**Walking toy robot with dart launcher: product brief**

**Who and why**
- We supply large retail chains, which reopen our price every year. They want a boys' and girls' action toy, from age 5, that does several things out of one box.
- The toy is a battery humanoid robot. It walks forward, swings its arms, lights up, plays sounds, projects a picture and fires a dart at the press of a button.

**Volume and cost**
- 100,000 a year, in two trim colours.
- Factory cost at most US$6.50 without cells, to be held for three seasons.

**Size and power**
- At most 260 mm tall, to suit the chains' shelf.
- At most 500 g with cells.
- 4.5 V from three AA cells (IEC R6). They are changed with a household screwdriver, and the cover's screw must not get lost.

**Play**
- Walks at 25 mm/s or more on a smooth table.
- Does not tip over on a surface that slopes 10° fore or aft.
- Holding the legs while it runs harms neither motor nor gears.
- Arms can be posed by hand, and stay where they are put.
- The picture is at least 100 mm across on a wall 0.4 m away.
- The dart flies at least 1 m from the standing robot. Loading and firing take under 10 N each.

**Safety (ISO 8124-1)**
- The dart leaves with at most 0.08 J.
- The dart must not fit into the small-parts cylinder.
- After a 70 N pull on any limb, in any direction, nothing has come off and the robot still walks.

## Design

## What the brief loads

At the 500 g limit the robot weighs 4.9 N. The worst walking load is a foot dragged on rubber: 4.9 × 0.8 = 3.9 N. The hardest load of all is a child's 70 N pull on a foot. With the ankle 81 mm below the hip, that puts 70 × 0.081 = 5.7 N m on the hip fore and aft. Sideways at the sole, 98 mm down, it is 70 × 0.098 = 6.9 N m. Cost pushes toward one motor, no sensors and simple moulds.

## Walking, launching and where the motor goes

| Choice | Option | At the brief's limits | Result |
|---|---|---|---|
| Gait | Shift weight and lift each foot | Each foot's inner edge is 5.6 mm off the midline. With the weight about 120 mm up, the body must lean 2.7° at every step, by a second mechanism | Loses: cost, and less tipping margin |
| | Rigid legs, driven wheels | From hip to axle is 92 mm, about nine gears a leg at 10 mm centres, and the legs never step | Loses |
| | Swinging legs on one-way rollers | One crank shaft drives both legs | Chosen |
| Launcher | On the helmet | 225 + 40 = 265 mm | Too tall |
| | In a forearm | Can be posed toward a face, and competes with the projector | Loses |
| | Over the right shoulder | 230 mm to the button, always aims forward | Chosen |
| Motor | Lying across | 25 + 9 mm of shaft, against 20.6 mm between the arm rockers | Does not fit |
| | Upright | 15.1 mm across its flats, in a case 17 mm wide inside | Chosen, with a crown wheel |

A second motor for the arms would add 17 g, a transistor and a plug. Instead, the top of each leg lever forks a peg on the arm's rocker.

## From motor to foot

A size 130 motor turns at about 7,200 rpm at the light load of smooth walking. Stages of 8:24, 10:30, 10:36 and 10:36 give 117:1, so the crank makes 62 rpm. Its 2.5 mm throw works 20 mm above the hip and swings each leg asin(2.5/20) = 7.2° each way.

- **Needed:** 3.9 N × 81/20 × 2.5 mm = 0.040 N m at the crank.
- **Available:** 0.7 mN m × 117 × 0.62 = 0.05 N m.
- **Held legs:** the output gear is loose on its shaft, and a 6.3 N spring presses it against a toothed disc. It clicks over at about 0.08 N m, half of what would stall the motor.

A step is 2 × 81 × 0.125 = 20 mm. The ratchets have 10 teeth on a 13 mm tyre, so up to 4.1 mm is lost before a foot locks. That leaves 2 × (20.3 − 4.1) × 1.03 = 33 mm/s.

A link inside each leg makes a parallelogram with it and keeps the sole level. On a 10° slope, weight 120 mm up moves 21 mm. The heel roller stands only 17 mm back, so a skid 33 mm back, 0.35 mm off the floor, catches the robot.

## A leg that a child will pull

ABS shells alone would make a weak hip. Each leg therefore closes round a ribbed lever of glass-filled nylon, which turns on a 4 mm steel pin.

- **Pin:** a sideways pull at the sole puts 6.9 N m on it, about 1,090 MPa. Mild steel would bend at less than half the load, so both hip pins are of alloy steel, hardened and tempered to yield at about 1,100 MPa. They are oiled, because zinc plating can make steel this hard brittle. At 4 mm they have no margin, so the pins must grow before release: at 4.5 mm they would see about 770 MPa.
- **Blade:** at the top of the leg's grip it sees 70 × 75 mm over 31 mm³, about 170 MPa. That is near the dry strength of nylon 6 with 30% glass and above it when moist. The thigh's screw and the link leave no room for a wider blade, so the lever is of a partly aromatic nylon with 50% glass, which keeps about 220 MPa when moist.
- **Grip:** six notched ribs of the leg shell hold the blade's edges. The most loaded one bears 116 N on 3.7 mm², 31 MPa, where ABS yields at about 40. With four ribs it would be 37 MPa.
- **Lugs:** on the gear case they catch a forced leg at 7.9°, just past the crank's own 7.2°, and relieve the crank. They are the ends of two ribs, about 30 mm above the hip, and take 5.7/0.030 = 190 N. That bends them at about 50 MPa, where POM yields at about 65. A single rib would see about 80 MPa.

## Arms that swing and pose

Each hollow shoulder stub carries a ring with 20 flutes, and the rocker's spring finger clicks into them. The arm can be reset in 18° steps and still swings. The left arm turns all round. The right one carries the projector's leads, so a lug stops it 72° each way from its middle.

## The dart

Pushing the dart in compresses a spring to 4.6 N, and a gate rises behind the knob of its tail. Over its 14 mm stroke the spring gives ½ × 0.236 × (19.4² − 5.4²) = 41 mJ. Held 1 mm further back, against the drum's cross wall, it gives ½ × 0.236 × (20.4² − 5.4²) = 46 mJ, and no dart can leave with more. If half of the 41 mJ reaches a dart of 0.9 g, it leaves at about 6.7 m/s. It falls 206 mm in 0.205 s, so it flies about 1.4 m.

## The picture

A lens of 12.2 mm focal length throws the 3.6 mm film opening on a wall at 400 mm, enlarged 32 times: 114 mm across.

## Materials and processes

At 100,000 a year every plastic piece but the film, the board and the bought parts is injection moulded. Shells are 1.5 mm thick and part where they draw freely. Only the shoes and the front halves of the upper arms need side cores. The sole's axle slots are open, and ribs of the shoe close them.

| Pieces | Material | Process |
|---|---|---|
| Shells, door, drum, cradle, soles, trim, bezel, projector tube, switch knob | ABS | Injection moulding |
| Chest plate, upper arms | ABS | The same, then sprayed silver |
| Visor, chest window; lens strip; projector lens | PC; PS; acrylic | Injection moulding, polished |
| Gear case, pinion, second and output gears, cranks, rockers, links, rollers, plunger, button | POM | Injection moulding |
| Crown and third gears, clutch disc, detent rings, pawls | PA6 | Injection moulding |
| Leg levers | PA66+PA6I-GF50 | Injection moulding, gated at the lower end so that the fibres run along |
| Dart; tyres | PP; TPE | Injection moulding |
| Crank shaft, roller axles | Cold-heading steel | Cold heading |
| Hip pins | Alloy steel 34CrMo4 | Cold heading, then hardening and tempering |
| Springs | Spring steel | Coiling |
| Film; board | PET; FR4 | Die cutting; etching |

POM runs against nylon at every mesh, at the clutch, at the shoulder clicks and at the ratchets. The coloured belly trim is a separate piece, so both trim colours share the white mouldings.

Bought in are the motor, speaker, slide switch, lamps, cell contacts, connectors, gear pins, clips, a lead sleeve, 2.3 × 8 tapping screws and the door's waisted screw.

## Leads that cannot be swapped

All five pairs of leads plug into one board on pillars of the back shell, so the front shell carries none. Plugs have 2 poles for the lamps, 3 for the speaker, 4 for the motor and 5 for the supply. Only the two lamps' plugs can change places, which is harmless. A resettable fuse and a series diode are to guard the board; like its chip and transistors, they are not in the model yet.

## Building and opening it

1. Close feet, legs, arms, head and launcher as groups.
2. Load the right gear case half with pins, gears, motor and clutch. Close it and press on the cranks.
3. Slide on arms and legs, and clip the legs.
4. Lay drive, launcher and head in the back shell. Fit board and plugs, then the front shell with six screws from behind.
5. Fit cells, door and dart.

The owner opens only the battery door. Its waisted screw cuts through the door's lug once, and is then captive.

## Check against the brief

| Target | Verdict |
|---|---|
| 100,000 a year, two trim colours | Met by moulding and separate trim |
| US$6.50 | Not costed, and holding it for three seasons is open too; both need suppliers' quotes. One motor, no sensors, few side cores and headed pins serve it |
| 260 mm tall | Met: 230 mm |
| 500 g | Met by estimate: 415 g with cells |
| Three AA cells, captive screw | Met: 3 × 1.5 = 4.5 V, and the cross-slotted screw's 2.3 mm thread cannot drop through the lug's 1.9 mm hole |
| 25 mm/s | To be tested; 33 mm/s expected with the full ratchet loss, less if the feet drag |
| 10° slope | To be tested; facing downhill, the toe rollers stand 26 mm ahead against the 21 mm. Raised arms shift the weight, and its place with them up has to be worked out |
| Legs held | To be tested; the clutch slips at half the stall torque |
| Arms posed | To be tested; the click, about 0.06 N m, varies with tolerance |
| Lights and sounds | Open until the board's circuit is laid out; lamps, speaker and their leads are drawn |
| Picture 100 mm | Met by calculation: 114 mm |
| Dart 1 m | To be tested; about 1.4 m expected |
| Load and fire under 10 N | To be tested; the launch spring gives 4.8 N at most in loading, plus the wedging of the gate, and the gate's spring 2.4 N in firing, both plus friction |
| 0.08 J | Met: the spring gives 0.041 J, and 0.046 J at most |
| Small-parts cylinder | To be tested in the gauge, also laid aslant; the dart is 63 mm long, the cylinder 57.1 mm deep but 65 mm from corner to corner, so only the dart's thickness can keep it out. If it goes in, the dart must be longer |
| 70 N pull | To be tested, with thin margins, and only after the hip pin is made thicker. By the sums the 4 mm pin sees 1,090 of 1,100 MPa, the moist blade 170 of 220, the lugs 50 of 65 and the leg shell's ribs 31 of 40. The plastic round the pins, the ankles and the arms have no sum behind them yet, and need one before release |

A soft hip pin and a lever of plain nylon 6 would be cheaper, and the pull rules both out. The pins are still headed parts, and the two levers take only 5 cm³ of the dearer nylon.

design.py (build123d, millimetres) builds the pieces and their assembly, and ends with product, the parts list, where each made piece names the folder of its shop programs. Its other words: bodies: what moves as one, the first standing still; joins: how the copies of a body hold; joints: a tree, each at 0 in the pose drawn; stops: copies that meet at the end of a range; loops: pins that close a linkage; couples: gears, screws, belts and cables; followers: pushed along until they touch; rolls: how it runs on the floor; springs: their two ends; cables: drawn only; order: each copy with the way it comes from, and how far; show: about six seconds of the product at work; along: threaded on before the wire is fixed; limbs: a latch, tab or flap that bends as part of its piece; yearly: how many are made in a year; spec: the ratings, loads, sizes and flows of such a product; drives: what moves each axis; tools: tool points with their payload. Part 1 of 4:

FILE: design.py
"""Battery toy robot that walks on ratchet rollers, swings its arms and fires a dart."""
import math
from bisect import bisect
from functools import cache
from itertools import accumulate

from build123d import *


WALL = 1.5  # all shells
DRAFT = 1.5  # outer faces, degrees
RIB_DRAFT = 0.6  # ribs, bosses and bores
RIB = 1.1
PLAY = 0.2  # running clearance of moulded pieces
GLUE = 0.06  # gap for solvent cement
INLAY = 0.14  # gap round an inlaid piece, with room for its gate mark
SCREW_LENGTH = 8  # tapping screw 2.3 x 8
PILOT, THROUGH, WELL, POST = 1.8, 2.6, 4.8, 4.6  # diameters at a screw
WELL_WALL, WELL_FLOOR, NEST = 1.1, 1.6, 0.8  # the post's tip nests in the end of the well
LOW, HIGH = (Align.CENTER, Align.CENTER, Align.MIN), (Align.CENTER, Align.CENTER, Align.MAX)
CUT, KEEP = Mode.SUBTRACT, Mode.INTERSECT


# ---------------------------------------------------------------- modelling tools
# Every moulding is drawn with its mould opening along z.

def slope(degrees):
    return math.tan(math.radians(degrees))


def polar(radius, degrees, centre=(0, 0)):
    return centre[0] + radius * math.cos(math.radians(degrees)), centre[1] + radius * math.sin(math.radians(degrees))


def flipped(points):
    return [(-x, y) for x, y in reversed(points)]


def both(points):
    """A symmetric outline from its right half."""
    return list(points) + [p for p in flipped(points) if p[0]]


def pair(points):
    return [points, flipped(points)]


def rect(x0, x1, y0, y1):
    return [(x0, y0), (x1, y0), (x1, y1), (x0, y1)]


def oval(x, y, wide, high=None):
    """Corners that round off to an ellipse."""
    return [(x + wide / 2 * u, y + (high or wide) / 2 * v) for u, v in (polar(1.08, 22.5 + 45 * k) for k in range(8))]


def inset(points, by):
    """The polygon, anticlockwise, with every side moved inward."""
    if sum(a[0] * b[1] - a[1] * b[0] for a, b in zip(points, points[1:] + points[:1])) < 0:
        points = points[::-1]
    out = []
    for a, b, c in zip(points[-1:] + points, points, points[1:] + points[:1]):
        u, v = (Vector(b) - Vector(a)).normalized(), (Vector(c) - Vector(b)).normalized()
        shift = Vector(-u.Y - v.Y, u.X + v.X) * (by / (1 + u.dot(v)))
        out.append((b[0] + shift.X, b[1] + shift.Y))
    return out


def outline(points, by, height, corner):
    """A closed wire, inset, at height(x, y). Its corners are blended over that length; a negative length draws it as one curve."""
    plain, spots = inset(points, 0), [Vector(x, y, height(x, y)) for x, y in inset(points, by)]
    if not corner:
        return Wire.make_polygon(spots)
    sides = [math.dist(a, b) for a, b in zip(plain, plain[1:] + plain[:1])]
    share, edges, knots, run = [min(abs(corner) / side, 0.5) for side in sides], [], [], [0]
    for k, here in enumerate(spots):
        before, after = spots[k - 1], spots[(k + 1) % len(spots)]
        edges.append(Edge.make_bezier(here + (before - here) * share[k - 1], here, here + (after - here) * share[k]))
        stretches = [(edges[-1], 0.9 * (share[k - 1] * sides[k - 1] + share[k] * sides[k]), 2)]
        if share[k] < 0.45 or corner > 0 and share[k] < 0.5:
            edges.append(Edge.make_line(here + (after - here) * share[k], after + (here - after) * share[k]))
            long = sides[k] * (1 - 2 * share[k])
            stretches.append((edges[-1], long, min(math.ceil(long / abs(corner) / 1.5), 6)))
        for edge, long, count in stretches:
            knots += [edge @ (i / count) for i in range(count)]
            run += [run[-1] + long * (i + 1) / count for i in range(count)]
    return Wire(edges if corner > 0 else [Edge.make_spline(knots, periodic=True, parameters=run)])


def tiers(points, levels, corner=0):
    """A solid through copies of one outline; levels are (z, inset)."""
    return Solid.make_loft([outline(points, by, lambda x, y: z, corner) for z, by in levels], ruled=True)


def prism(points, z0, z1, draft=DRAFT, corner=0, by=0):
    """The outline at z0, narrowing toward z1."""
    return tiers(points, [(z0, by), (z1, by + abs(z1 - z0) * slope(draft))], corner)


def turned(profile, x=0, y=0):
    """A solid of revolution about z through (radius, z) points."""
    section = Face(Wire.make_polygon([(r, 0, z) for r, z in profile]))
    return Solid.revolve(section, 360, Axis.Z).rotate(Axis.Z, 100).translate((x, y, 0))


def peg(x, y, d, z0, z1, draft=RIB_DRAFT):
    """A round peg, d across at z0 and narrowing toward z1."""
    return turned([(0, z0), (d / 2, z0), (d / 2 - abs(z1 - z0) * slope(draft), z1), (0, z1)], x, y)


def lying(profile, at, way):
    """A solid of revolution about a line along the parting; profile is (radius, distance along it)."""
    way = Vector(way).normalized()
    level = Vector(-way.Y, way.X, 0).normalized()
    side = level * 0.6 + level.cross(way) * 0.8
    return Solid.revolve(Face(Wire.make_polygon([Vector(at) + way * s + side * r for r, s in profile])), 360, Axis(at, way))


def rod(d, s0, s1, at, way):
    return lying([(0, s0), (d / 2, s0), (d / 2, s1), (0, s1)], at, way)


def half(side, z=0):
    """All that lies on one side of the parting."""
    return Solid.make_box(600, 600, 200, Plane((-300, -300, z if side > 0 else z - 200)))


def arch(u0, u1, high, power, lean, ends=True):
    """Half a cross-section from u1 over the crown to u0: power 2 is an ellipse, 6 nearly square."""
    mid, wide = (u0 + u1) / 2, (u1 - u0) / 2
    lean = min(lean * abs(high), 0.5 * wide)
    turns = [k * math.pi / 240 for k in range(241)]
    rise = [math.sin(t) ** (2 / power) if 0 < k < 240 else 0 for k, t in enumerate(turns)]
    fine = [complex(mid + (wide - lean * r) * math.copysign(abs(math.cos(t)) ** (2 / power), math.cos(t)), high * r) for t, r in zip(turns, rise)]
    run = [0, *accumulate(abs(b - a) for a, b in zip(fine, fine[1:]))]
    spots = [(bisect(run, s := run[-1] * k / 12) - 1, s) for k in range(1, 12)]
    points = [fine[0], *(fine[i] + (fine[i + 1] - fine[i]) * (s - run[i]) / (run[i + 1] - run[i]) for i, s in spots), fine[-1]]
    ways = [Vector(-lean, 0, way * high).normalized() * (run[-1] / 12) for way in (1, -1)]
    crown = Edge.make_spline([Vector(p.real, 0, p.imag) for p in points], ways, parameters=list(range(13)), scale=False)
    return Wire([crown, Edge.make_line((u0, 0, 0), (u1, 0, 0))])


def even(rows, step):
    """Rows at even steps, on curves through the given ones that never overshoot."""
    steps = [math.hypot(b[0] - a[0], max(abs(v - u) for u, v in zip(a[1:4], b[1:4]))) for a, b in zip(rows, rows[1:])]
    rates = [[(v - u) / h for u, v in zip(a, b)] for a, b, h in zip(rows, rows[1:], steps)]
    slopes = [rates[0], *([2 * p * q / (p + q) if p * q > 0 else 0 for p, q in zip(a, b)] for a, b in zip(rates, rates[1:])), rates[-1]]
    out, count = [], max(round(sum(steps) / step), 14)
    for i in range(count):
        s, k = i * sum(steps) / (count - 1), 0
        while k < len(steps) - 1 and s > steps[k]:
            s, k = s - steps[k], k + 1
        t, h = s / steps[k], steps[k]
        out.append(tuple((1 + 2 * t) * (1 - t) ** 2 * a + t * (1 - t) ** 2 * h * p + t * t * (3 - 2 * t) * b + t * t * (t - 1) * h * q
                         for a, b, p, q in zip(rows[k], rows[k + 1], slopes[k], slopes[k + 1])))
    return out


class Skin:
    """The sculpted outside of one half shell, lofted along y.

    rows: (y, x0, x1, height from the parting, fullness). side: 1 above the parting, -1 below.
    start, end: (depth, fullness in plan, fullness in height) of a round end.
    """

    def __init__(self, rows, side=1, start=None, end=None, step=3.5):
        self.rows, self.side, self.start, self.end, self.step = rows, side, start, end, step

    @cache
    def laid(self, wall):
        given, last = self.rows, len(self.rows) - 1
        lean = lambda k, i: math.hypot(1, (given[min(k + 1, last)][i] - given[max(k - 1, 0)][i]) / (given[min(k + 1, last)][0] - given[max(k - 1, 0)][0]))
        rows = [(y, a + wall * lean(k, 1), b - wall * lean(k, 2), h - wall * lean(k, 3), n) for k, (y, a, b, h, n) in enumerate(given)]
        for way, how in ((1, self.start), (-1, self.end)):
            (y, a, b, h, n), *rest = rows[::way]
            tip = [(y - way * wall / 2, a, b, h, n)]
            if how:
                depth, plan, crown = how
                spots = [(1 - f ** crown) ** (1 / crown) for f in (0.08, 0.16, 0.25, 0.35, 0.45, 0.55, 0.65, 0.75, 0.84, 0.91, 0.96, 0.99, 1)]
                spots = [t for t in spots if t < 0.9985]
                wide = [(b - a) / 2 * (1 - t ** plan) ** (1 / plan) for t in spots]
                tip = [(y + way * (depth - (depth - wall) * t), (a + b) / 2 - w, (a + b) / 2 + w, h * (1 - t ** crown) ** (1 / crown), n) for t, w in zip(spots, wide)]
            rows = (tip + rest)[::way]
        return even(rows, self.step)

    @cache
    def solid(self, wall=0):
        """The body with its surface moved inward by wall; it runs a little past the parting."""
        rows, wires = self.laid(wall), []
        past = 1.2 + wall / 5 + self.step / 25
        for k, (y, a, b, h, n) in enumerate(rows):
            p, q = rows[max(k - 1, 0)], rows[min(k + 1, len(rows) - 1)]
            steep = min(math.hypot(1, max(abs(q[1] - p[1]), abs(q[2] - p[2])) / max(q[0] - p[0], 1e-3)), 4)
            wires.append(arch(a, b, self.side * (h + past), n, slope(DRAFT) * steep).translate((0, y, -self.side * past)))
        return Solid.make_loft(wires)

    def height(self, x, y, wall=0):
        """z of the surface over a point."""
        rows = self.laid(wall)
        k = min(max(bisect([r[0] for r in rows], y), 1), len(rows) - 1)
        t = min(max((y - rows[k - 1][0]) / (rows[k][0] - rows[k - 1][0]), 0), 1)
        _, a, b, h, n = (u + (v - u) * t for u, v in zip(rows[k - 1], rows[k]))
        return self.side * h * max(1 - abs((2 * x - a - b) / (b - a)) ** n, 0) ** (1 / n)

    def stamp(self, points, low, high, bevel, corner):
        """A prism through the surface, from low to high above it, that narrows outward by bevel."""
        if abs(bevel) < 0.5:
            return prism(points, -2 * self.side, 45 * self.side, math.copysign(RIB_DRAFT, bevel), -corner)
        cx, cy = (sum(p[i] for p in points) / len(points) for i in (0, 1))
        spots = [(x, y) for a, b in zip(points, points[1:] + points[:1]) for x, y in (a, ((a[0] + b[0]) / 2, (a[1] + b[1]) / 2))] + [(cx, cy)]
        rises = [(x - cx, y - cy, self.height(x, y) - self.height(cx, cy)) for x, y in spots]
        xx, xy, yy, xz, yz = (sum(r[i] * r[j] for r in rises) for i, j in ((0, 0), (0, 1), (1, 1), (0, 2), (1, 2)))
        gx, gy = (xz * yy - yz * xy) / (xx * yy - xy * xy), (yz * xx - xz * xy) / (xx * yy - xy * xy)
        plane = lambda x, y: gx * (x - cx) + gy * (y - cy)
        spots += inset(points, -abs(bevel) / 2)
        under = min(self.side * (self.height(x, y, -low) - plane(x, y)) for x, y in spots) - 0.7
        over = max(self.side * (self.height(x, y, -high) - plane(x, y)) for x, y in spots) + 0.7
        return Solid.make_loft([outline(points, by, lambda x, y: plane(x, y) + self.side * z, -corner) for z, by in ((under, -bevel / 2), (over, bevel / 2))], ruled=True)

    def pads(self, outlines, rise, bevel=0, corner=0):
        """Panels that stand proud of the surface."""
        return common(self.solid(-rise), *[self.stamp(p, 0, rise, bevel or 0.1, corner) for p in outlines])

    def dents(self, outlines, depth, corner=0, on=0):
        """Cutters for recesses in the surface, or in a panel of height on."""
        return Compound([self.stamp(p, 0, 0, -0.1, corner) for p in outlines]) - self.solid(round(depth - on, 2))

    def pocket(self, points, rise, wall):
        """The room behind a panel that stands so far proud, which keeps the wall even."""
        return common(self.solid(round(wall - rise, 2)), self.stamp(inset(points, wall), 0, rise, 0.1, 0))

    def depth(self, x, y, d):
        """How far from the parting a hole of that diameter reaches the inside of the wall."""
        return min(abs(self.height(*polar(d / 2, 90 * k, (x, y)), WALL)) for k in range(4))

    def layer(self, points, outer, inner, corner=0, by=0):
        """What lies between two depths of the surface, within an outline."""
        return common(self.solid(outer), prism(points, -2 * self.side, 45 * self.side, 0, -corner, by)) - self.solid(inner)


def common(body, *tools):
    with BuildPart(mode=Mode.PRIVATE) as shared:
        join(body)
        join(*tools, mode=KEEP)
    return shared.part


def hollow(side, rooms, *features):
    """What is cut from the body of a half shell: all beyond the parting, and its rooms less the bosses and ribs that stand in them."""
    with BuildPart(mode=Mode.PRIVATE) as room:
        join(half(-side), *rooms)
        if features:
            join(*features, mode=CUT)
    return room.part


def post(x, y, tip, side, d=POST):
    return peg(x, y, d, tip, 48 * side, -RIB_DRAFT)


def rib(points, tip, side):
    return prism(points, tip, 48 * side, -RIB_DRAFT)


def pilot(x, y, tip, side, depth=SCREW_LENGTH):
    """The core hole of a post, with a lead-in."""
    return turned([(0, tip - side), (PILOT / 2 + 0.25, tip - side), (PILOT / 2 + 0.25, tip), (PILOT / 2, tip + side * 0.3), (PILOT / 2 - depth * slope(0.5), tip + side * depth), (0, tip + side * depth)], x, y)


def well_tube(x, y, tip, side):
    """The outside of a screw well whose end nests over a post with its tip at z = tip."""
    return peg(x, y, WELL + 2 * WELL_WALL, tip - side * NEST, side * 48, -RIB_DRAFT)


def well_bore(x, y, tip, side, more=0):
    return peg(x, y, WELL + 2 * more, tip + side * (WELL_FLOOR - more), side * 50, -RIB_DRAFT)


def well_holes(x, y, tip, side):
    """Head room, screw hole and nest of a well."""
    return [well_bore(x, y, tip, side), peg(x, y, THROUGH, tip - side / 2, tip + side * 3, 0), peg(x, y, POST + PLAY, tip, tip - side * 1.5, -5)]


def fixings(spots, side, wells, skin=None, tip=None):
    """Bosses and holes of the screws that close two half shells; wells is the side that the screws enter from. The posts are cored down to the wall of their skin."""
    tip = wells * NEST if tip is None else tip
    if side == wells:
        return [well_tube(x, y, tip, side) for x, y in spots], [hole for x, y in spots for hole in well_holes(x, y, tip, side)]
    return [post(x, y, tip, side) for x, y in spots], [pilot(x, y, tip, side, max(skin.depth(x, y, PILOT) - side * tip, SCREW_LENGTH)) for x, y in spots]


def well_stock(x, y, tip):
    """Material for a well of a rear shell that reaches across the parting."""
    return peg(x, y, WELL + 2 * WELL_WALL + 1, -1, tip + NEST + 1, 0)


def eye(d, z0, z1, x=0, y=0, lead=0.4):
    """A bore from z0 to z1, with a lead-in at z0."""
    way = math.copysign(1, z1 - z0)
    return turned([(0, z0 - way), (d / 2 + lead, z0 - way), (d / 2 + lead, z0), (d / 2, z0 + way * lead), (d / 2, z1), (0, z1)], x, y)


def join(*shapes, mode=Mode.ADD):
    """Adds shapes to the piece that is being built, or cuts or keeps them."""
    add([s for shape in shapes for s in shape.solids()], mode=mode, clean=False)


# ---------------------------------------------------------------- axes, as (y, z) of the product

SHOULDER = (0, 161.5)
HIP = (4, 98)
ANKLE = (15, 17)
LINK_OFFSET = (-10, 7)  # of both ends of the parallel link
LEG_PLAY = 0.1  # in the four pivots of leg and link, which keep the torso upright
LINK_TOP, LINK_FOOT = ((y + LINK_OFFSET[0], z + LINK_OFFSET[1]) for y, z in (HIP, ANKLE))
CRANK_REACH, THROW = 20, 2.5  # the legs swing 7.2 degrees each way
CRANK = (HIP[0], HIP[1] + CRANK_REACH)
ROCKER_LENGTH = 26  # the arms swing 10 degrees each way
ROCKER_TILT = math.degrees(math.asin(HIP[0] / ROCKER_LENGTH))
ROCKER_PEG = polar(ROCKER_LENGTH, ROCKER_TILT - 90, SHOULDER)
ARM_TRAVEL, LUG_HALF, LUG_R = 72, 4, 9.4  # a lug on the right stub stops that arm so far each way, to spare its wires
LEG_X = 28  # seam of each leg and middle of its foot
LEVER_X, LINK_X, BAR, HUB_X = 15, 19.5, 3, 25  # inner faces of lever and link, their thickness, and the ends of their hubs

# Gear train 8:24, 10:30, 10:36, 10:36 = 117 to 1
MODULE, PINION_TEETH, MOTOR_TEETH, CROWN_TEETH, SECOND_TEETH, WHEEL_TEETH = 0.5, 10, 8, 24, 30, 36
THIRD_ANGLE, SECOND_ANGLE = 150, 80  # lines of centres
THIRD = polar(MODULE * (PINION_TEETH + WHEEL_TEETH) / 2, THIRD_ANGLE, CRANK)
SECOND = polar(MODULE * (PINION_TEETH + WHEEL_TEETH) / 2, SECOND_ANGLE, THIRD)
CROWN = polar(MODULE * (PINION_TEETH + SECOND_TEETH) / 2, 0, SECOND)
MOTOR_FACE = CROWN[1] + 12.6
CASE_HALF = 10
CASE_BACK = 17.8
CASE_PEGS = {1: [(105.3, 13.4), (126, 17.8)], -1: [(120, CASE_BACK), (152, CASE_BACK)]}  # height and root of the pegs, in front and behind
CASE_PEG_D = 4


# ---------------------------------------------------------------- head
# Head and torso are drawn lying on their backs: x to the robot's left, y the height above the floor, z forward.

TORSO_TOP = 181
# height, half width, depth in front, depth behind
HELMET_ROWS = [(179.5, 19, 20, 16), (196, 20.6, 20.7, 19), (204, 20.4, 20.2, 19.5), (222.7, 19, 18.5, 17.7)]
HELMET = {1: Skin([(y, -w, w, front, 2.3) for y, w, front, _ in HELMET_ROWS], 1, (9, 2, 3), (12, 2, 2.1)),
          -1: Skin([(y, -w, w, back, 2.2) for y, w, _, back in HELMET_ROWS], -1, (9, 2, 2), (12, 2, 2))}
VISOR = both([(0, 188.4), (4.5, 188.4), (7, 186.6), (13.5, 188.6), (16.6, 196), (16.3, 206.3), (8, 208.3), (0, 208.5)])
VISOR_CORNER, VISOR_SPREAD = 3, 0.03  # its seat widens so much for each mm forward
CREST = {1: 214.5, -1: 217.5}  # where it ends, in front and behind
EAR_HEIGHT, EAR_D, EAR_WIDTH = 201, 14.5, 47
NECK_WIDE, NECK_DEEP = 26, 23  # oval, so that the head cannot turn
NECK_END, NECK_EAR = 177, 16
NECK_TABS, NECK_LIP = [(NECK_END + 0.1, 179.15, 4.5), (TORSO_TOP + 0.1, 182.4, 3)], {1: 179.75, -1: 179.5}  # from, to, depth; lips in front and behind
HELMET_SCREW, DEEP_TIP = (0, 213), 9  # a deep well reaches so far into the front shell, and keeps the post there short
MOUTH_GUARD = [(-7.6, 180.1), (7.6, 180.1), (4.3, 188.1), (-4.3, 188.1)]
HELMET_SLOTS = [(-7.5, 208, 7), (7.5, 208, 7), (0, 204.8, 4.6), (-8.9, 201, 6.6), (8.9, 201, 6.6), (-6.4, 194.6, 6), (6.4, 194.6, 6)]  # x, height, length
VISOR_LAMP = (0, 199, -3)
LAMP_FLANGE, LAMP_D = 5.8, 5


def neck(side, wall, y0=NECK_END, y1=188):
    section = arch(wall - NECK_WIDE / 2, NECK_WIDE / 2 - wall, side * (NECK_DEEP / 2 - wall + 1.3), 2, slope(DRAFT))
    return Solid.extrude(Face(section), (0, y1 - y0, 0)).translate((0, y0, -1.3 * side))


def ears(wall):
    tip, r = EAR_WIDTH / 2 - wall, EAR_D / 2 - wall
    profile = [(0, 10), (r + 2.6, 10), (r + 2.2, tip - 3), (r + 0.3, tip - 2.6), (r, tip - 0.7), (r - 0.8, tip - 0.1), (0, tip + 0.1)]
    if not wall:
        profile[-1:] = [(r - 2.2, tip - 0.05), (r - 2.4, tip - 0.25), (0, tip)]
    return [lying(profile, (0, EAR_HEIGHT, 0), (s, 0, 0)) for s in (1, -1)]


def visor_seat(by=0):
    spread = lambda x, z: x * (1 + (z - 12) * VISOR_SPREAD)
    on_face = [(x * x / spread(x, HELMET[1].height(x, y)) if x else 0, y) for x, y in VISOR]
    return Solid.make_loft([outline([(spread(x, z), y) for x, y in on_face], by + (17 - z) * 0.08, lambda x, y: z, -VISOR_CORNER) for z in (6, 24)], ruled=True)


def crest(side):
    return [(-7.5, CREST[side]), (7.5, CREST[side]), (6.2, 228), (-6.2, 228)]


def helmet_room(side, wall):
    skin = HELMET[side]
    mouth = [skin.pocket(inset(MOUTH_GUARD, 0.6), 1.9, wall)] if side > 0 else []
    return [skin.solid(wall), neck(side, wall, NECK_END - 1), *ears(wall), skin.pocket(crest(side), 1.9, wall), *mouth]


def helmet_body(side):
    """Crown, crest, ears and neck, with the tabs and the lip that grip the torso's top."""
    skin = HELMET[side]
    tabs = [prism(rect(s * 10, s * NECK_EAR, y0, y1), -side / 2, deep * side, RIB_DRAFT) for s in (1, -1) for y0, y1, deep in NECK_TABS]
    tabs.append(prism(rect(-3.5, 3.5, NECK_LIP[side], 185), 10.3 * side, 13.2 * side, RIB_DRAFT))
    return [skin.solid(), neck(side, 0), *ears(0), skin.pads([crest(side)], 2.2, corner=1.5), *tabs]


def make_helmet_front():
    skin = HELMET[1]
    bosses, holes = fixings([HELMET_SCREW], 1, -1, skin, DEEP_TIP)
    with BuildPart() as shell:
        join(*helmet_body(1), skin.pads([inset(VISOR, -2)], 0.7, corner=VISOR_CORNER + 1))  # with the rim of the visor
        join(skin.pads([MOUTH_GUARD], 2.6, bevel=2.2, corner=1))
        join(skin.dents([[(-3.2, 182.4), (3.2, 182.4), (2.6, 186.4), (-2.6, 186.4)]], 0.5, on=2.6),
             skin.dents([[(-6.4, 215.6), (6.4, 215.6), (4.8, 221.4), (-4.8, 221.4)]], 0.5, corner=2, on=2.2), mode=CUT)
        join(hollow(1, helmet_room(1, WALL), *bosses), visor_seat(), *holes, mode=CUT)
    return shell.part


def make_helmet_back():
    skin = HELMET[-1]
    x, y, z = VISOR_LAMP
    bosses, holes = fixings([HELMET_SCREW], -1, -1, skin, DEEP_TIP)
    holder = post(x, y, z + 1, -1, LAMP_FLANGE + 2.2) - [peg(x, y, LAMP_FLANGE - 1.2, z + 2, -30), peg(x, y, LAMP_FLANGE + 2 * GLUE, z, z + 2, 0), prism(rect(x - 1.6, x + 1.6, y - 6, y), z + 3, -9)]
    with BuildPart() as shell:
        join(*helmet_body(-1), skin.pads([rect(-25, 25, 186.6, 189.4)], 0.6), well_stock(*HELMET_SCREW, DEEP_TIP))  # with the band at the nape
        join(skin.dents([both([(3, 206.9), (5.2, 204.7), (15.5, 204.7), (15.5, 204), (4.9, 204), (2.7, 206.2)]), rect(-15.5, 15.5, 197.4, 198.1)], 0.3), mode=CUT)  # panel lines
        join(hollow(-1, helmet_room(-1, WALL), *bosses, holder), *holes, mode=CUT)
        join(*[prism(rect(x - long / 2, x + long / 2, y - 0.65, y + 0.65), -10, -25, 0) for x, y, long in HELMET_SLOTS], mode=CUT)  # vents
    return shell.part


def make_visor():
    skin = HELMET[1]
    with BuildPart() as visor:
        join(common(skin.solid(0.1), visor_seat(INLAY)))
        join(skin.solid(1.7), mode=CUT)
    return visor.part


# ---------------------------------------------------------------- torso

CHEST_HALF = 37.3
# height, half width, depth in front, depth behind, fullness
TORSO_ROWS = [(88, 28, 17.5, 16, 2.6), (100, 30, 20, 18, 2.7), (106, 30.2, 20.6, 18.5, 2.7), (112, 29.6, 20.6, 18.5, 2.7), (120, 28.2, 21.2, 18.7, 2.8), (130, 32, 24, 19.5, 2.8),
              (141, 36.7, 27.3, 20.5, 3), (152, CHEST_HALF, 28.8, 21, 3.3), (TORSO_TOP, CHEST_HALF, 28.8, 21, 3.4)]
TORSO = {1: Skin([(y, -w, w, front, n) for y, w, front, _, n in TORSO_ROWS], 1, (7, 2.5, 2.5), (19, 14, 2.1), 4),
         -1: Skin([(y, -w, w, back, n) for y, w, _, back, n in TORSO_ROWS], -1, (7, 2.5, 2.5), (19, 14, 2.6), 4)}
CROTCH = {s: Skin([(79.5, -10, 10, low, 5), (104, -10, 10, high, 5)], s, (9, 7, 2.6), (4, 3, 2), 2.5) for s, low, high in ((1, 19.2, 21.3), (-1, 16.8, 18.2))}
HIP_ARCH = [(10.15, 75), (40, 75), (40, 104), (30, 103.3), (10.15, 92.3)]
TORSO_SCREWS = [(s * x, y, tip) for x, y, tip in ((28.5, 175.3, -NEST), (30.5, 148, DEEP_TIP), (22.2, 114, -NEST)) for s in (1, -1)]  # the lowest pair lies under the door
STUB_D, JOURNAL_D = 10, 12.2  # shoulder stub, and where it runs in the wall
LENSES = [(0, 8), (15.6, 7), (-15.6, 7), (25.7, 7.8), (-25.7, 7.8)]  # x, diameter
LENS_HEIGHT = 162.6
STUD_RELIEF = 0.4  # off the diameter of the strip's four outer studs; the middle one locates it
WINDOW = both([(0, 135.6), (14.8, 154.6)])
FRAME = both([(0, 133.3), (3, 134.3), (18.6, 153.6), (17.2, 157.1), (0, 157.1)])
PLATE = both([(0, 157.3), (17.4, 157.3), (18.9, 153.6), (13.5, 146.7), (21.3, 142.2), (24, 145.6), (28, 145), (32.5, 151), (35.6, 160), (35.6, 174.3), (27, 173.8), (21, 175.6), (17.5, 171.8),
              (12, 173.8), (6.5, 173.4), (4, 170.4), (0, 170.4)])
CREASES = pair([(15.9, 165), (16.5, 165), (17.8, 173), (17.2, 173)]) + pair([(6, 156.6), (14, 160.7), (14, 161.4), (6, 157.3)])
PLATE_PEGS = [(-23, 151.5), (23, 151.5)]
EYE = [(20.4, 158.5), (25.5, 156), (31.5, 160), (33.8, 170.5), (27, 169.3), (20.4, 166)]
BELLY = both([(0, 130.9), (5, 130.9), (9.8, 126), (9.8, 120.6), (16.5, 120.6), (23.6, 129.2), (20.2, 132.4), (18.3, 134.4), (21, 141.9), (13.3, 146.3), (3.15, 134), (0, 133)])
SPEAKER_SLOTS = [124, 128.5, 133, 137.5]
SPEAKER_AT = (-24, 135, 2)
SWITCH_AT = (23, 121.5, -4.8)
BOARD_Z, BOARD_THICK, BOARD_MIDDLE, BOARD_HOLES = 16, 1.6, 155, [(-23, -2.5), (23, -2.5)]  # on two pillars of the back, so that no lead goes to the front shell
WIRE_CLIP_X, WIRE_CLIPS = -12.2, (115, 136, 156)  # they keep the minus lead on the bay's floor
CRADLE_NOTCH = (-33, -22, 4)  # x from, x to, half depth
PACK_HALF, PACK_BOTTOM, PACK_TOP, PACK_RIM = 27, 103.5, 177, -31
PACK = both([(0, PACK_BOTTOM), (PACK_HALF - 2.5, PACK_BOTTOM), (PACK_HALF, PACK_BOTTOM + 2.5), (PACK_HALF, 170), (21, PACK_TOP), (0, PACK_TOP)])[1:]
DOOR_TOP, DOOR_BACK, DOOR_SCREW, DOOR_TABS = 166.5, -35.9, (0, 97), (-14, 14)
BAY_HALF, BAY_BOTTOM, BAY_TOP, BAY_FLOOR = 24.8, 106.5, 161.6, -19.5  # three R6 (AA) cells, 14.5 x 50.5
CELL_PITCH, CELL_D, CELL_LENGTH, CELL_Z = 14.8, 14.3, 50.3, -26.8
CONTACT_HALF, CONTACT_THICK, CONTACT_PIP, CONTACT_TAG, CONTACT_SLOT = 5.5, 0.3, 0.6, 3, 0.6  # square plates that slide into slots
CONTACT_RIB = 1.7  # the slots' ribs stand so far off the wall, clear of the shoulder of an R6 cell with the shortest pip, 1.0
DOOR_NECK, DOOR_THREAD = 6.7, 5.3  # the door's screw is waisted, so that it stays in the lug
BUCKLE = both([(6, 100.2), (7.4, 102), (7.4, 109), (3.4, 112.5), (3.4, 119.5)])
PORTS = [(26.2, 187.2), (32.2, 186.2)]


def port_pod(side, wall):
    """The dummy gun on the left shoulder: square in front, falling away behind."""
    levels = [(-0.8, 191.6), (8, 191.2), (9, 190.4)] if side > 0 else [(-0.8, 191.6), (6, 190.8), (11, 188), (15, 183.5), (17, 179.3)]
    tip = levels[-1][0]
    corners = lambda top: [(22, 172), (36.6, 172), (36.6, top - 2.2), (31, top), (22, top)]
    return Solid.make_loft([outline(corners(top), wall + (z + 0.8) * slope(2), lambda x, y: side * (z * (tip - wall) / tip - wall / 9), 0) for z, top in levels], ruled=True)


def backpack(wall):
    """Battery box, the ornament over it and the housing of the door's screw."""
    lug = both([(0, 87), (4.5, 87), (7, 89.5), (7, 107), (0, 107)])[1:]
    top = [(-25.5, DOOR_TOP + 0.3), (25.5, DOOR_TOP + 0.3), (25.5, 170), (20, 175.8), (-20, 175.8), (-25.5, 170)]
    return [prism(PACK, -2 - wall, PACK_RIM + wall, RIB_DRAFT, by=wall), tiers(top, [(-27, wall), (-34.5 + wall, wall + 0.2), (-35.5 + wall, 0.6 * wall + 1)]), prism(lug, -8, PACK_RIM + wall, 1, by=wall)]


def torso_room(side, wall):
    return [TORSO[side].solid(wall), CROTCH[side].solid(wall), port_pod(side, wall), *(backpack(wall) if side < 0 else [TORSO[1].pocket(inset(BUCKLE, 0.5), 1.7, wall)])]


def hip_arches(side, more=0):
    return [prism(p, -3 * side, 30 * side, -RIB_DRAFT, by=-more) for p in pair(HIP_ARCH)]


def torso_notches(side, more=0):
    """Openings on the seam: shoulders, neck, cradle, sound slots and switch."""
    x0, x1, deep = CRADLE_NOTCH
    cuts = [rod(JOURNAL_D + 2 * (PLAY + more), 34, 39, (0, SHOULDER[1], 0), (s, 0, 0)) for s in (1, -1)]
    cuts += [neck(side, -0.15 - more, 176.5, 184), prism(rect(x0, x1, 178.6, 184), -side * 2, side * (deep + more), 1, by=-0.15 - more)]
    cuts += [prism(rect(-39, -25.5, y - 0.75, y + 0.75), -side * 2, side * (6 + more), 1, by=-more) for y in SPEAKER_SLOTS]
    if side < 0:
        cuts.append(prism(rect(25, 31, SWITCH_AT[1] - 1.85, SWITCH_AT[1] + 1.85), 2, -8.3 - more, 1, by=-more))
    return cuts


def speaker_seat():
    x, y, z = SPEAKER_AT
    return lying([(0, -GLUE), (SPEAKER_D / 2 + GLUE, -GLUE), (SPEAKER_D / 2 + GLUE, 1.1 + GLUE), (12.2, 1.2), (12.2, 6), (0, 6)], (x, y, z), (1, 0, 0))


def arm_stop(side):
    """A shelf that the right stub's lug meets, propped against the screw post above it."""
    along = ARM_TRAVEL - side * ROCKER_TILT - 90
    (u0, y0), (u1, y1) = (polar(reach, along, polar(LUG_HALF + 0.03, along + 90, SHOULDER)) for reach in (6.5, 9))
    section = [(u0, y0), (u1, y1), (32, y1 - 0.3), (32, y0 + 2.1), (u0, y0 + 1.8)]
    shelf = Solid.extrude(Face(Wire.make_polygon([(-41, y, side * u) for u, y in section])), (12, 0, 0))
    prop = [(-32.3, y0 + 1), (-31, y0 + 1), (-31, 168), (-28.2, 175), (-29.6, 175), (-32.3, 168.3)]
    return [common(shelf, rib(rect(-40, -30.85, 150, 175), 5 * side, side)), rib(prop, (u0 + 0.3) * side, side)]


def torso_body(side):
    plate = [(19.3, 176.2), (21, 176), (27, 174.2), (36.9, 174.8), (36.9, 186), (19.3, 186)] if side > 0 else rect(32.8, 36.9, 172, 186)
    return [TORSO[side].solid(), CROTCH[side].solid(), port_pod(side, 0), TORSO[side].pads([flipped(plate)] + [plate[:3] + [(36, 174.7), (36, 181), (19.3, 181)]] * (side > 0), 1.5)]


def torso_fixings(side):
    each = [fixings([(x, y)], side, -1, TORSO[side], tip) for x, y, tip in TORSO_SCREWS]
    return [boss for bosses, _ in each for boss in bosses], [hole for _, holes in each for hole in holes]


def make_torso_front():
    skin = TORSO[1]
    belt = both([(7, 99.3), (9, 101), (18, 102), (34, 106.3), (34, 110.2), (16, 108.7), (7, 110)])
    hip_plate = [(14.5, 110.6), (34, 111.6), (34, 116), (25, 118.3), (16.5, 114)]
    ledge = [(21.6, 141.3), (19, 134.6), (21.5, 132.3), (24.3, 129.7), (28, 131), (33.8, 143), (35.6, 156), (32.9, 150.6), (28.3, 144.4), (24.2, 145)]
    collar = both([(3.8, 170.8), (6.3, 173.8), (12, 174.2), (17.3, 172.4), (18.8, 175.6)])
    navel = both([(6.4, 110.6), (6.4, 117.5), (9.1, 121), (9.1, 125.6), (4.7, 130.1)])
    ports = [prism(rect(x - 2.6, x + 2.6, y - 2.3, y + 2.3), 12, 8.4, 3) - (peg(x, y, 3.6, 7, 8.9, 3) - peg(x, y, 1.6, 12, 6, 3)) for x, y in PORTS]  # a ring in each of two panels
    bosses, holes = torso_fixings(1)
    x, y, z = SWITCH_AT
    bosses += [rib(rect(x - 0.8, x - 0.8 + RIB, y - 3.2, y + 3.2), z + SLIDE_SWITCH_L / 2 + 0.05, 1)]  # it shuts the switch into its pocket
    x, y, z = SPEAKER_AT
    bosses += [*arm_stop(1), *[post(0, y, root + 0.15, 1, CASE_PEG_D + 2.4) for y, root in CASE_PEGS[1]], rib(rect(-36, x + 2.4, y - RIB / 2, y + RIB / 2), z + 12.4, 1) - speaker_seat()]
    holes += [eye(CASE_PEG_D + 0.15, root + 0.15, skin.depth(0, y, CASE_PEG_D) + 1.4, 0, y, 0.3) for y, root in CASE_PEGS[1]]
    holes += [*[peg(x, LENS_HEIGHT, d + 0.2, 12, 35, 0) for x, d in LENSES], *[peg(x, y, 3.1, 18, 35, 0) for x, y in PLATE_PEGS], prism(WINDOW, 20, 35, 0, -2, by=1.6)]
    with BuildPart() as shell:
        join(*torso_body(1), skin.pads([belt, collar, navel, *pair(hip_plate), *pair(ledge)], 0.9))
        join(skin.pads([oval(0, 125.3, 9, 7.5), BUCKLE], 1.9, bevel=1.2))
        join(skin.dents(pair([(19, 104.6), (27.5, 106.6), (27.5, 107.8), (19, 106)]), 0.5, on=0.9), *ports, mode=CUT)
        join(hollow(1, torso_room(1, WALL), *bosses), *hip_arches(1), *torso_notches(1), *holes, mode=CUT)
    return shell.part


def battery_bay(more=0):
    return prism(rect(-BAY_HALF, BAY_HALF, BAY_BOTTOM, BAY_TOP), BAY_FLOOR + more, -40, -RIB_DRAFT, 1.5, by=-more)


def tab_windows(more=0):
    return [prism(rect(x - 3, x + 3, DOOR_TOP - 1.5, DOOR_TOP + 3.4), -26, -33 - more, 0, by=-more) for x in DOOR_TABS]


def contact_slots(x0, x1, wall, way):
    """Two grooved ribs on an end wall of the bay; the edges of a contact plate wedge in them."""
    ribs = []
    for x, out in ((x0, -1), (x1, 1)):
        block = prism(rect(x - 1.2 * out, x + 1.4 * out, wall - 0.5 * way, wall + CONTACT_RIB * way), BAY_FLOOR + 0.5, PACK_RIM + 1, RIB_DRAFT)
        ribs.append(block - prism(rect(x - 2 * out, x, wall + 0.04 * way, wall + CONTACT_SLOT * way), CELL_Z + CONTACT_HALF, PACK_RIM, -RIB_DRAFT))
    return ribs


def door_screw_room(more=0):
    """Room for the thread of the door's screw when it is undone, while the door slides off."""
    x, y = DOOR_SCREW
    return prism(rect(x - 1.5, x + 1.5, y - 4.1, y + 1.5), PACK_RIM - 1, PACK_RIM + DOOR_THREAD + 0.2 + more, RIB_DRAFT, 1.2, by=-more)


def pillar_cores(more=0):
    return [peg(x, BOARD_MIDDLE + y, 3.2 + 2 * more, BAY_FLOOR - 0.5, BOARD_Z - SCREW_LENGTH - WALL + more) for x, y in BOARD_HOLES]


def make_torso_back():
    skin = TORSO[-1]
    chevrons = [tiers(p, [(-35, 0), (-36.5, 0.45)]) for p in pair([(7, 171.5), (11, 168), (23.5, 168), (23.5, 169.8), (12, 169.8), (10, 171.5), (13.5, 174.6), (10.5, 174.6)])]
    bars = [tiers(rect(-6, 6, y, y + 1.4), [(-35, 0), (-36.1, 0.3)]) for y in (168.4, 170.8, 173.2)]
    guard = prism(both([(4.1, 87.7), (6.2, 89.8), (6.2, 101), (4.7, 101), (4.7, 90.5), (3.4, 89.2)]), -30.5, -33.5)  # round the door's lug
    bosses, holes = torso_fixings(-1)
    x, y, z = SWITCH_AT
    seat = z - SLIDE_SWITCH_L / 2 - 0.05
    bosses += [rib([(x - 3.05, y - 4.5), (31, y - 4.5), (31, y - 1.95), (x - 1.85, y - 1.95), (x - 1.85, y + 2.5), (x - 3.05, y + 2.5)], -1.5, -1), rib(rect(x - 2.5, 31, y - 0.5, y + 0.6), seat, -1),
               rib([(x - 3, y + 1.95), (x + 1.85, y + 1.95), (x + 1.85, y - 2.5), (31, y - 2.5), (31, y + 3.05), (x - 3, y + 3.05)], seat + 1.1, -1)]  # pocket of the switch
    x, y, z = SPEAKER_AT
    bosses += [rib(rect(-36, x + 2.4, y + at - 0.7, y + at + 0.7), z - 10, -1) - speaker_seat() for at in (-8.8, -4.3, 4.7, 9.2)]
    x, y = DOOR_SCREW
    door_tip = PACK_RIM + DOOR_THREAD + 0.2
    bosses += [rib(rect(-PACK_HALF, PACK_HALF, PACK_BOTTOM, BAY_TOP + WALL), BAY_FLOOR + WALL, -1), rib(rect(x - 2.7, x + 2.7, y - 5.3, y + 2.7), door_tip + 1.3, -1), post(x, y, door_tip + 7.5, -1), *arm_stop(-1)]
    bosses += [rib(rect(WIRE_CLIP_X + s * 0.55, WIRE_CLIP_X + s * 1.9, at - 2, at + 2), BAY_FLOOR + WALL + 2.2, -1) for s in (1, -1) for at in WIRE_CLIPS]
    guides = [prism(rect(s * CELL_PITCH / 2 - 0.8, s * CELL_PITCH / 2 + 0.8, 122, 146), BAY_FLOOR + 0.5, BAY_FLOOR - 3) for s in (1, -1)]
    guides += [prism(rect(s * 22.3, s * 25.6, y, y + 1.5), BAY_FLOOR + 0.5, BAY_FLOOR - 9, RIB_DRAFT) for s in (1, -1) for y in (124, 155)]
    for wall, way in ((BAY_BOTTOM, 1), (BAY_TOP, -1)):
        guides += contact_slots(*sorted((-way * CONTACT_HALF, way * (CELL_PITCH + CONTACT_HALF))), wall, way) + contact_slots(-way * CELL_PITCH - CONTACT_HALF, -way * CELL_PITCH + CONTACT_HALF, wall, way)
        holes += [prism(rect(-way * CELL_PITCH - CONTACT_TAG / 2 - 0.3, -way * CELL_PITCH + CONTACT_TAG / 2 + 0.3, wall, wall + 1.4 * way), -17, BAY_FLOOR - 0.5, 0)]  # for a tag and its lead
    holes += [battery_bay() - guides, *tab_windows(), door_screw_room(), pilot(x, y, door_tip, 1, 6.2), *[peg(0, at, CASE_PEG_D + 0.15, -17, BAY_FLOOR - 0.5, 0) for at, _ in CASE_PEGS[-1]]]
    pillars = [(x, BOARD_MIDDLE + y) for x, y in BOARD_HOLES]
    with BuildPart() as shell:
        join(*torso_body(-1), *backpack(0), *chevrons, *bars, guard, *[well_stock(*at) for at in TORSO_SCREWS if at[2] > 0],
             skin.pads(pair(rect(27.5, 34, 106.3, 110.2)) + pair([(27.5, 111.4), (34, 111.6), (34, 116), (27.5, 117.6)]), 0.9))
        join(hollow(-1, torso_room(-1, WALL), *bosses), *hip_arches(-1), *torso_notches(-1), *holes, mode=CUT)
        join(*[peg(*at, 5, BOARD_Z, BAY_FLOOR + WALL / 2, -RIB_DRAFT) for at in pillars])
        join(*pillar_cores(), *[pilot(*at, BOARD_Z, -1) for at in pillars], mode=CUT)
    return shell.part


def door_tray(wall):
    plan = both([(0, PACK_BOTTOM + 0.4), (24, PACK_BOTTOM + 0.4), (26.4, PACK_BOTTOM + 2.8), (26.4, 164), (24, DOOR_TOP), (0, DOOR_TOP)])[1:]
    return tiers(plan, [(PACK_RIM + bool(wall), wall), (-33.9 + wall / 2, wall + 0.15), (DOOR_BACK + wall, wall + 1.7)])

def make_battery_door():
    x, y = DOOR_SCREW
    raised = lambda points, rise, bevel, on=0: tiers(points, [(DOOR_BACK + 0.3, 0), (DOOR_BACK - on - rise, bevel)])
    with BuildPart() as door:
        join(door_tray(0))
        join(raised(both([(0, 132), (8, 132), (11, 129.5), (20, 129.5), (24, 133), (24, 161), (21, 164), (13.5, 164), (13.5, 150), (9, 140), (0, 137)])[1:], 0.9, 0.8))
        join(turned([(0, DOOR_BACK + 0.3), (11.6, DOOR_BACK + 0.3), (10.4, DOOR_BACK - 1.2), (7.4, DOOR_BACK - 1.2), (6.9, DOOR_BACK - 0.5), (5.6, DOOR_BACK - 0.5), (4.8, DOOR_BACK - 1.5), (0, DOOR_BACK - 1.6)], 0, 150.5))
        join(raised(both([(0, 105.8), (7, 105.8), (9, 112), (9, 124), (6, 129.5), (0, 129.5)])[1:], 1.2, 0.9),
             *[raised(rect(s * 15 - 1.3, s * 15 + 1.3, 109, 128), 0.9, 0.7) for s in (1, -1)], *[raised(p, 0.9, 0.7) for p in pair([(21, 106.5), (24.2, 107.5), (24.2, 130.5), (21, 127.5)])])
        join(*[tiers(rect(-5, 5, y, y + 2.8), [(DOOR_BACK - 0.4, 0.3), (DOOR_BACK - 1.5, 0)]) for y in (109.5, 114, 118.5, 123)], mode=CUT)  # ladder
        join(prism(both([(0, y - 4.2), (2.6, y - 4.2), (4.4, y - 2), (4.4, PACK_BOTTOM + 1.2), (0, PACK_BOTTOM + 1.2)])[1:], PACK_RIM, PACK_RIM - WALL),
             *[prism(rect(x - 2.7, x + 2.7, DOOR_TOP - 1, DOOR_TOP + 2.6), PACK_RIM, PACK_RIM - 1.8) for x in DOOR_TABS], peg(x, y, WELL + 2 * WELL_WALL, PACK_RIM - 1, PACK_RIM - 3.7, DRAFT))  # lug, tabs, and the ring round the screw
        join(door_tray(WALL), peg(x, y, WELL, PACK_RIM - WALL, -40, -DRAFT), peg(x, y, PILOT + 0.1, -30, -34, 0), mode=CUT)  # the screw cuts its way through once, and is then captive
        join(prism(rect(12.5, 20, 107.3, 108.3), -33, -40, 0), *[prism(rect(x - 2.5, x + 2.5, DOOR_TOP - 1.8, DOOR_TOP + 1), -34.5, -40, -DRAFT) for x in DOOR_TABS], mode=CUT)  # vent, notches at the tabs
    return door.part


def make_chest_plate():
    skin = TORSO[1]
    with BuildPart() as plate:
        plan = [Wire.make_polygon([(x, y + (y > 170) * 0.6 * (z - skin.height(x, y, -1.3)), z) for x, y in PLATE]) for z in (10, 33)]  # the top edge is square to the chest
        join(common(skin.solid(-1.3), Solid.make_loft(plan, ruled=True)), skin.pads(pair(EYE), 2.4, bevel=1.6, corner=3.5))
        ends = [Solid.extrude(Face(Wire.make_polygon([(s * 24.8, 140, 6), (s * 39.8, 140, 6), (s * 39.8, 140, 32)])), (0, 45, 0)) for s in (1, -1)]  # square to the chest
        join(skin.solid(-GLUE), *ends, mode=CUT)
        join(skin.dents(CREASES, 0.3, on=1.3), mode=CUT)
        join(*[peg(x, y, 3, skin.height(x, y) - 2.2, skin.height(x, y) + 0.75, 0) for x, y in PLATE_PEGS])
        join(*[peg(x, LENS_HEIGHT, d + 0.2, 12, 40, 0) for x, d in LENSES], mode=CUT)
    return plate.part


def lens_hollows(more=0):
    return [peg(x, LENS_HEIGHT, d - 2.1 + 2 * more, 12, TORSO[1].height(abs(x) + 2.5, LENS_HEIGHT + 1.5) - 0.9 + more, 1) for x, d in LENSES]


def make_lens_strip():
    skin = TORSO[1]
    with BuildPart() as strip:
        join(skin.layer(rect(-30.4, 30.4, LENS_HEIGHT - 5.2, LENS_HEIGHT + 5.2), WALL + GLUE, 2.7))
        join(common(skin.solid(-0.5), *[peg(x, LENS_HEIGHT, d + 0.3 - (STUD_RELIEF if x else 0), 12, 40) for x, d in LENSES]) - skin.solid(2.2))
        join(*lens_hollows(), mode=CUT)
    return strip.part


def window_seat(by=0):
    """The window narrows outward, so that its frame holds it."""
    return tiers(WINDOW, [(24, by - 0.5), (34, by + 0.7)], -2.2)


def make_window_frame():
    skin = TORSO[1]
    with BuildPart() as frame:
        join(skin.pads([inset(FRAME, 0.5)], 2.8, bevel=1, corner=2))
        join(skin.solid(-GLUE), window_seat(), mode=CUT)
    return frame.part


def make_chest_window():
    skin = TORSO[1]
    with BuildPart() as window:
        join(common(skin.solid(-2.2), window_seat(INLAY)))
        join(skin.solid(-INLAY), mode=CUT)
    return window.part


def make_belly_trim():
    skin = TORSO[1]
    with BuildPart() as trim:
        join(common(skin.solid(-1.2), prism(BELLY, 2, 40, 0)))
        join(skin.pads(pair([(4.6, 134.2), (7.6, 130.2), (10.5, 127.5), (17.2, 134.6), (19.9, 141.4), (13.5, 145)]), 2.1, bevel=1))
        join(skin.solid(-GLUE), mode=CUT)
    return trim.part


# ---------------------------------------------------------------- arms
# The left pod and upper arm are drawn about the shoulder's axis: x outward, y up, z forward. The right ones are their mirror images.

POD_FACE = CHEST_HALF + 0.4
POD = {s: Skin([(-23.3, POD_FACE, 56.5, 20, 4.2), (0, POD_FACE, 59.6, 20, 4.2), (20.6, POD_FACE, 60.3, 20, 4.2)], s, (19, 5, 2.2), (18, 4, 2.1)) for s in (1, -1)}
POD_SCREWS = [(48, 13), (45, -16)]
INSERT = [(42.2, 16), (41.7, 11), (43, 0), (47.5, -3.5), (52, 0.5), (54.8, 11), (54.2, 15.8), (48.5, 17.6)]
INSERT_PEG = (48, 6)
ROOT, ROOT_WAY, ROOT_R = (59.2, -1.5, 0), (*polar(1, -10), 0), 12.4  # where the upper arm leaves the pod
ELBOW, ELBOW_STUB, ELBOW_KEY, FOREARM_START = (71, -24), 13, 5.5, 9.3
ELBOW_HOLE, ELBOW_PINS = 3.3, {1: 2.8, -1: 3.1}  # the left pins stand aslant in their holes
SPLAY, DROOP, TWIST = {1: -3, -1: 8}, {1: 11, -1: 0}, {1: 9, -1: 0}  # of the left and the right forearm
# height, inner and outer edge, depth in front and behind
UPPER_ARM_ROWS = [(-32, 63, 78.6, 8, 5.2), (-17, 61.8, 77.2, 8, 6.2), (-9, 58.9, 73.4, 8.6, 7.8), (-2, 57.1, 69.6, 9.3, 9.3), (9, 56.6, 66, 9, 9)]
UPPER_ARM = {s: Skin([(y, a, b, front if s > 0 else back, 2) for y, a, b, front, back in UPPER_ARM_ROWS], s, (8, 2, 2), (7, 2, 2), 2.5) for s in (1, -1)}
SQUARE, SQUARE_FROM, SQUARE_TO, STUB_BORE = 7.4, 10.6, 20.2, 4.2  # the stub's end
STUB_SEAT = [(POD_FACE - 1, 7.8), (43.2, 7.8), (43.2, 6.6), (40.6, 6.2)]  # pad and ribs behind the stub
WIRE_EXIT, LUG_FROM = 27, 28.9
FLANGE_R, FLANGE_FROM, FLANGE_TO = 7.2, 33.3, 34.9  # it keeps the arm in, and runs clear of the torso's curved side wall
ARM_PEGS, ARM_PEG_D = [(64.9, -18), (72, -12)], 1.8  # they locate the halves of the upper arm


def along_root(profile):
    return lying(profile, ROOT, ROOT_WAY)


def root_keys(side, more):
    return [prism(rect(-2.5, 1.2, s * (ROOT_R - 1), s * (ROOT_R + 1.2 + more)), -side, side * (2.4 + more), 0).rotate(Axis.Z, -10).translate(ROOT) for s in (1, -1)]


def shoulder_stub(side):
    with BuildPart() as stub:
        join(lying([(0, SQUARE_FROM), (4.5, SQUARE_FROM), (STUB_D / 2, SQUARE_FROM + 0.6), (STUB_D / 2, LUG_FROM + 0.3),
                    (JOURNAL_D / 2, LUG_FROM + 1.4), (JOURNAL_D / 2, FLANGE_FROM), (FLANGE_R, FLANGE_FROM + 0.1), (FLANGE_R, FLANGE_TO - 0.1), (JOURNAL_D / 2, FLANGE_TO),
                    (JOURNAL_D / 2, POD_FACE + 1), (0, POD_FACE + 1)], (0, 0, 0), (1, 0, 0)))
        for turn in (45, 135, 225, 315):
            join(prism(rect(0, SQUARE_TO, -5, 5), SQUARE / 2, 8, 0).rotate(Axis.X, turn), mode=CUT)
    return stub.part


def pod_openings(side, more=0):
    return [rod(STUB_BORE + 2 * more, 9, 42, (0, 0, 0), (1, 0, 0)), rod(3.2 + 2 * more, 0, 7, (WIRE_EXIT, 0, 0), (0, 1, 0)),
            along_root([(0, -7.3), (ROOT_R + 2, -7.2), (ROOT_R + 2, -1.9), (ROOT_R + 0.1 + more, -1.8), (ROOT_R + 0.1 + more, 4), (0, 4)]), *root_keys(side, 0.1 + more)]


@cache
def pod_half(side):
    skin = POD[side]
    bosses, holes = fixings(POD_SCREWS, side, -1, skin)
    ring = along_root([(0, -1.8), (15, -1.9), (15, 0), (0, 0)]) - half(-side)
    bosses += [rib(STUB_SEAT + [(x, -y) for x, y in reversed(STUB_SEAT)], 0, side)]
    with BuildPart() as shell:
        if side > 0:
            rim = skin.pads([inset(INSERT, -2)], 0.9, corner=3) - prism(INSERT, -3, 40, 0, -2.5)
            plates = [rim, skin.pads([rect(44, 52.6, 18.6, 26), [(42, -26), (52, -26), (51, -13.5), (43, -13.5)]], 1.7)]
            holes += [peg(*INSERT_PEG, 3.1, 15, 30, 0)]
        else:
            plates = [skin.pads([[(43.6, 26), (43, -8), (47.5, -11.5), (52.6, -8), (52.6, 26)]], 1.7)]
            holes += [skin.dents([rect(44.8, 51, y, y + 2.6) for y in (-7, -1.5, 4)], 0.7, on=1.7)]
        join(skin.solid(), shoulder_stub(side) - half(-side, -side), along_root([(0, -6.5), (17, -6.5), (16, 0.2), (15, 1), (0, 1.3)]) - half(-side, -side * 1.1), *plates)
        join(hollow(side, [skin.solid(WALL)], ring, *bosses), *holes, *pod_openings(side), mode=CUT)
    return shell.part


@cache
def pod_insert():
    skin = POD[1]
    with BuildPart() as insert:
        join(skin.layer(INSERT, -1.5, -GLUE, 2.5, by=INLAY))
        join(skin.dents([rect(44.5, 52, y, y + 0.9) for y in (3.2, 8.2, 12.7)], 0.3, on=1.5), mode=CUT)
        join(peg(*INSERT_PEG, 3, skin.height(*INSERT_PEG) - 2, skin.height(*INSERT_PEG) + 0.9, 0))
    return insert.part


def upper_arm_room(side, wall):
    r = ROOT_R - 1.6 * wall
    root = [(0, -3.4), (r + 1.6, -3.3), (r + 1.6, -2), (r, -1.9), (r, 1.6), (r - 0.8, 3.4), (7, 7), (0, 7.5)] if not wall else [(0, -5), (r, -5), (r, 1.6 - wall / 3), (r - 0.8, 3.2 - wall / 2), (6.5 - wall / 2, 7 - wall), (0, 7.4 - wall)]
    stub = [peg(*ELBOW, ELBOW_STUB - 2 * wall + 0.3, 1, FOREARM_START + ELBOW_KEY + 3.7 + wall, 0.7)] if side > 0 else []
    return [UPPER_ARM[side].solid(wall), along_root(root), *stub]


def elbow_key_hole(reach=9):
    return rod(ELBOW_HOLE, -reach, 9, (*ELBOW, FOREARM_START + ELBOW_KEY), (0, 1, 0))


@cache
def upper_arm_half(side):
    with BuildPart() as shell:
        join(*upper_arm_room(side, 0), *root_keys(side, 0))
        join(hollow(side, upper_arm_room(side, WALL), *[post(*at, 0.1 * side, side, ARM_PEG_D + 2) for at in ARM_PEGS]), mode=CUT)
        if side > 0:
            join(elbow_key_hole(), *[eye(ARM_PEG_D + GLUE, 0.1, 2.6, *at, 0.2) for at in ARM_PEGS], mode=CUT)
        else:
            join(*[turned([(0, -0.5), (ARM_PEG_D / 2, -0.5), (ARM_PEG_D / 2, 2.1), (ARM_PEG_D / 2 - 0.3, 2.4), (0, 2.4)], *at) for at in ARM_PEGS])
    return shell.part


def make_left_pod_front():
    return pod_half(1)


def make_left_pod_back():
    return pod_half(-1)


def make_left_insert():
    return pod_insert()


def make_left_arm_front():
    return upper_arm_half(1)


def make_left_arm_back():
    return upper_arm_half(-1)


def mirrored(shape, about=Plane.YZ):
    with BuildPart() as other:
        join(shape)
        mirror(about=about, mode=Mode.REPLACE)
    return other.part


def with_lug(side):
    with BuildPart() as shell:
        join(pod_half(side), common(prism(rect(LUG_FROM, 34, -11, -3), 0, LUG_HALF * side, 1), rod(2 * LUG_R, 25, 40, (0, 0, 0), (1, 0, 0))))
    return shell.part


def make_right_pod_front():
    return mirrored(with_lug(1))


def make_right_pod_back():
    return mirrored(with_lug(-1))


def make_right_insert():
    return mirrored(pod_insert())


def make_right_arm_front():
    return mirrored(upper_arm_half(1))


def make_right_arm_back():
    return mirrored(upper_arm_half(-1))


# The forearms are drawn along y from the elbow, z up, x to the robot's right.

CANNON_MOUTH, BEZEL_R, BEZEL_FLANGE = 47.5, 11.6, (43.8, 45.2)
CANNON = {s: Skin([(y, -r, r, r, 2) for y, r in ((0, 18), (18, 19), (27, 18.9), (37, 17.2), (CANNON_MOUTH, 13.5))], s, (13, 2.3, 2.3), step=3) for s in (1, -1)}
CANNON_SCREWS = [(11, 30), (-11, 21)]
SIGHT = both([(0, 13), (2, 13), (1.5, 28), (2.9, 31), (2.2, 36), (0, 36)])[1:]
SIGHT_PEG = (0, 32.5)
CUFF, FIST_X, FIST_LENGTH = 43, -2, 22
FOREARM = {s: Skin([(0, -17.5, 17.5, 17.3, 2), (17, -18.6, 18.4, 18.2, 2), (28, -17.4, 17, 17.6, 2.2), (CUFF, -14.6, 12.6, 16, 2.7)], s, (13, 2.3, 2.3), step=3) for s in (1, -1)}
FOREARM_SCREWS = [(8.5, 25), (-8, 18)]
GUN_SEAT, GUN_TURN, GUN_PEGS = (-19.6, 14), 10, (11, 23)  # rear end of the gun's flat seat, its slant, pegs along it
FIST = [(-7, -11.3), (6.5, -11.3), (8.7, -9), (9, 0), (8.7, 8.6), (6.5, 11), (-7, 11), (-8.7, 9), (-9, 0), (-8.7, -9.3)]  # x toward the body, y up
THUMB = [(-4.5, 9), (4.5, 9), (4.3, 12.2), (2.8, 13.8), (-2.8, 13.8), (-4.3, 12.2)]


def elbow_frame(hand):
    """The elbow's stub, as the forearm has it: it points along y."""
    return Rot(0, 0, -hand * SPLAY[hand]) * Rot(DROOP[hand], TWIST[hand], 0)


def elbow_collar(hand):
    return elbow_frame(hand) * lying([(0, -0.3), (8.6, -0.1), (9.6, 4.2), (0, 4.4)], (0, 0, 0), (0, 1, 0))


def elbow_bore(hand, more=0):
    r = (ELBOW_STUB + PLAY) / 2 + more
    return elbow_frame(hand) * lying([(0, -2), (r + 0.08, -2), (r - 0.07, 10), (0, 10)], (0, 0, 0), (0, 1, 0))


def key_spot(side, hand, radius, along=ELBOW_KEY):
    return (elbow_frame(hand) * Pos(0, along, radius * side)).position


def elbow_pin(side, hand):
    """It stands in its saddle and keys the stub."""
    x, y, z = key_spot(side, hand, 5.7)
    return peg(x, y, ELBOW_PINS[hand], z + 1.8 * side, z - 0.8 * side)
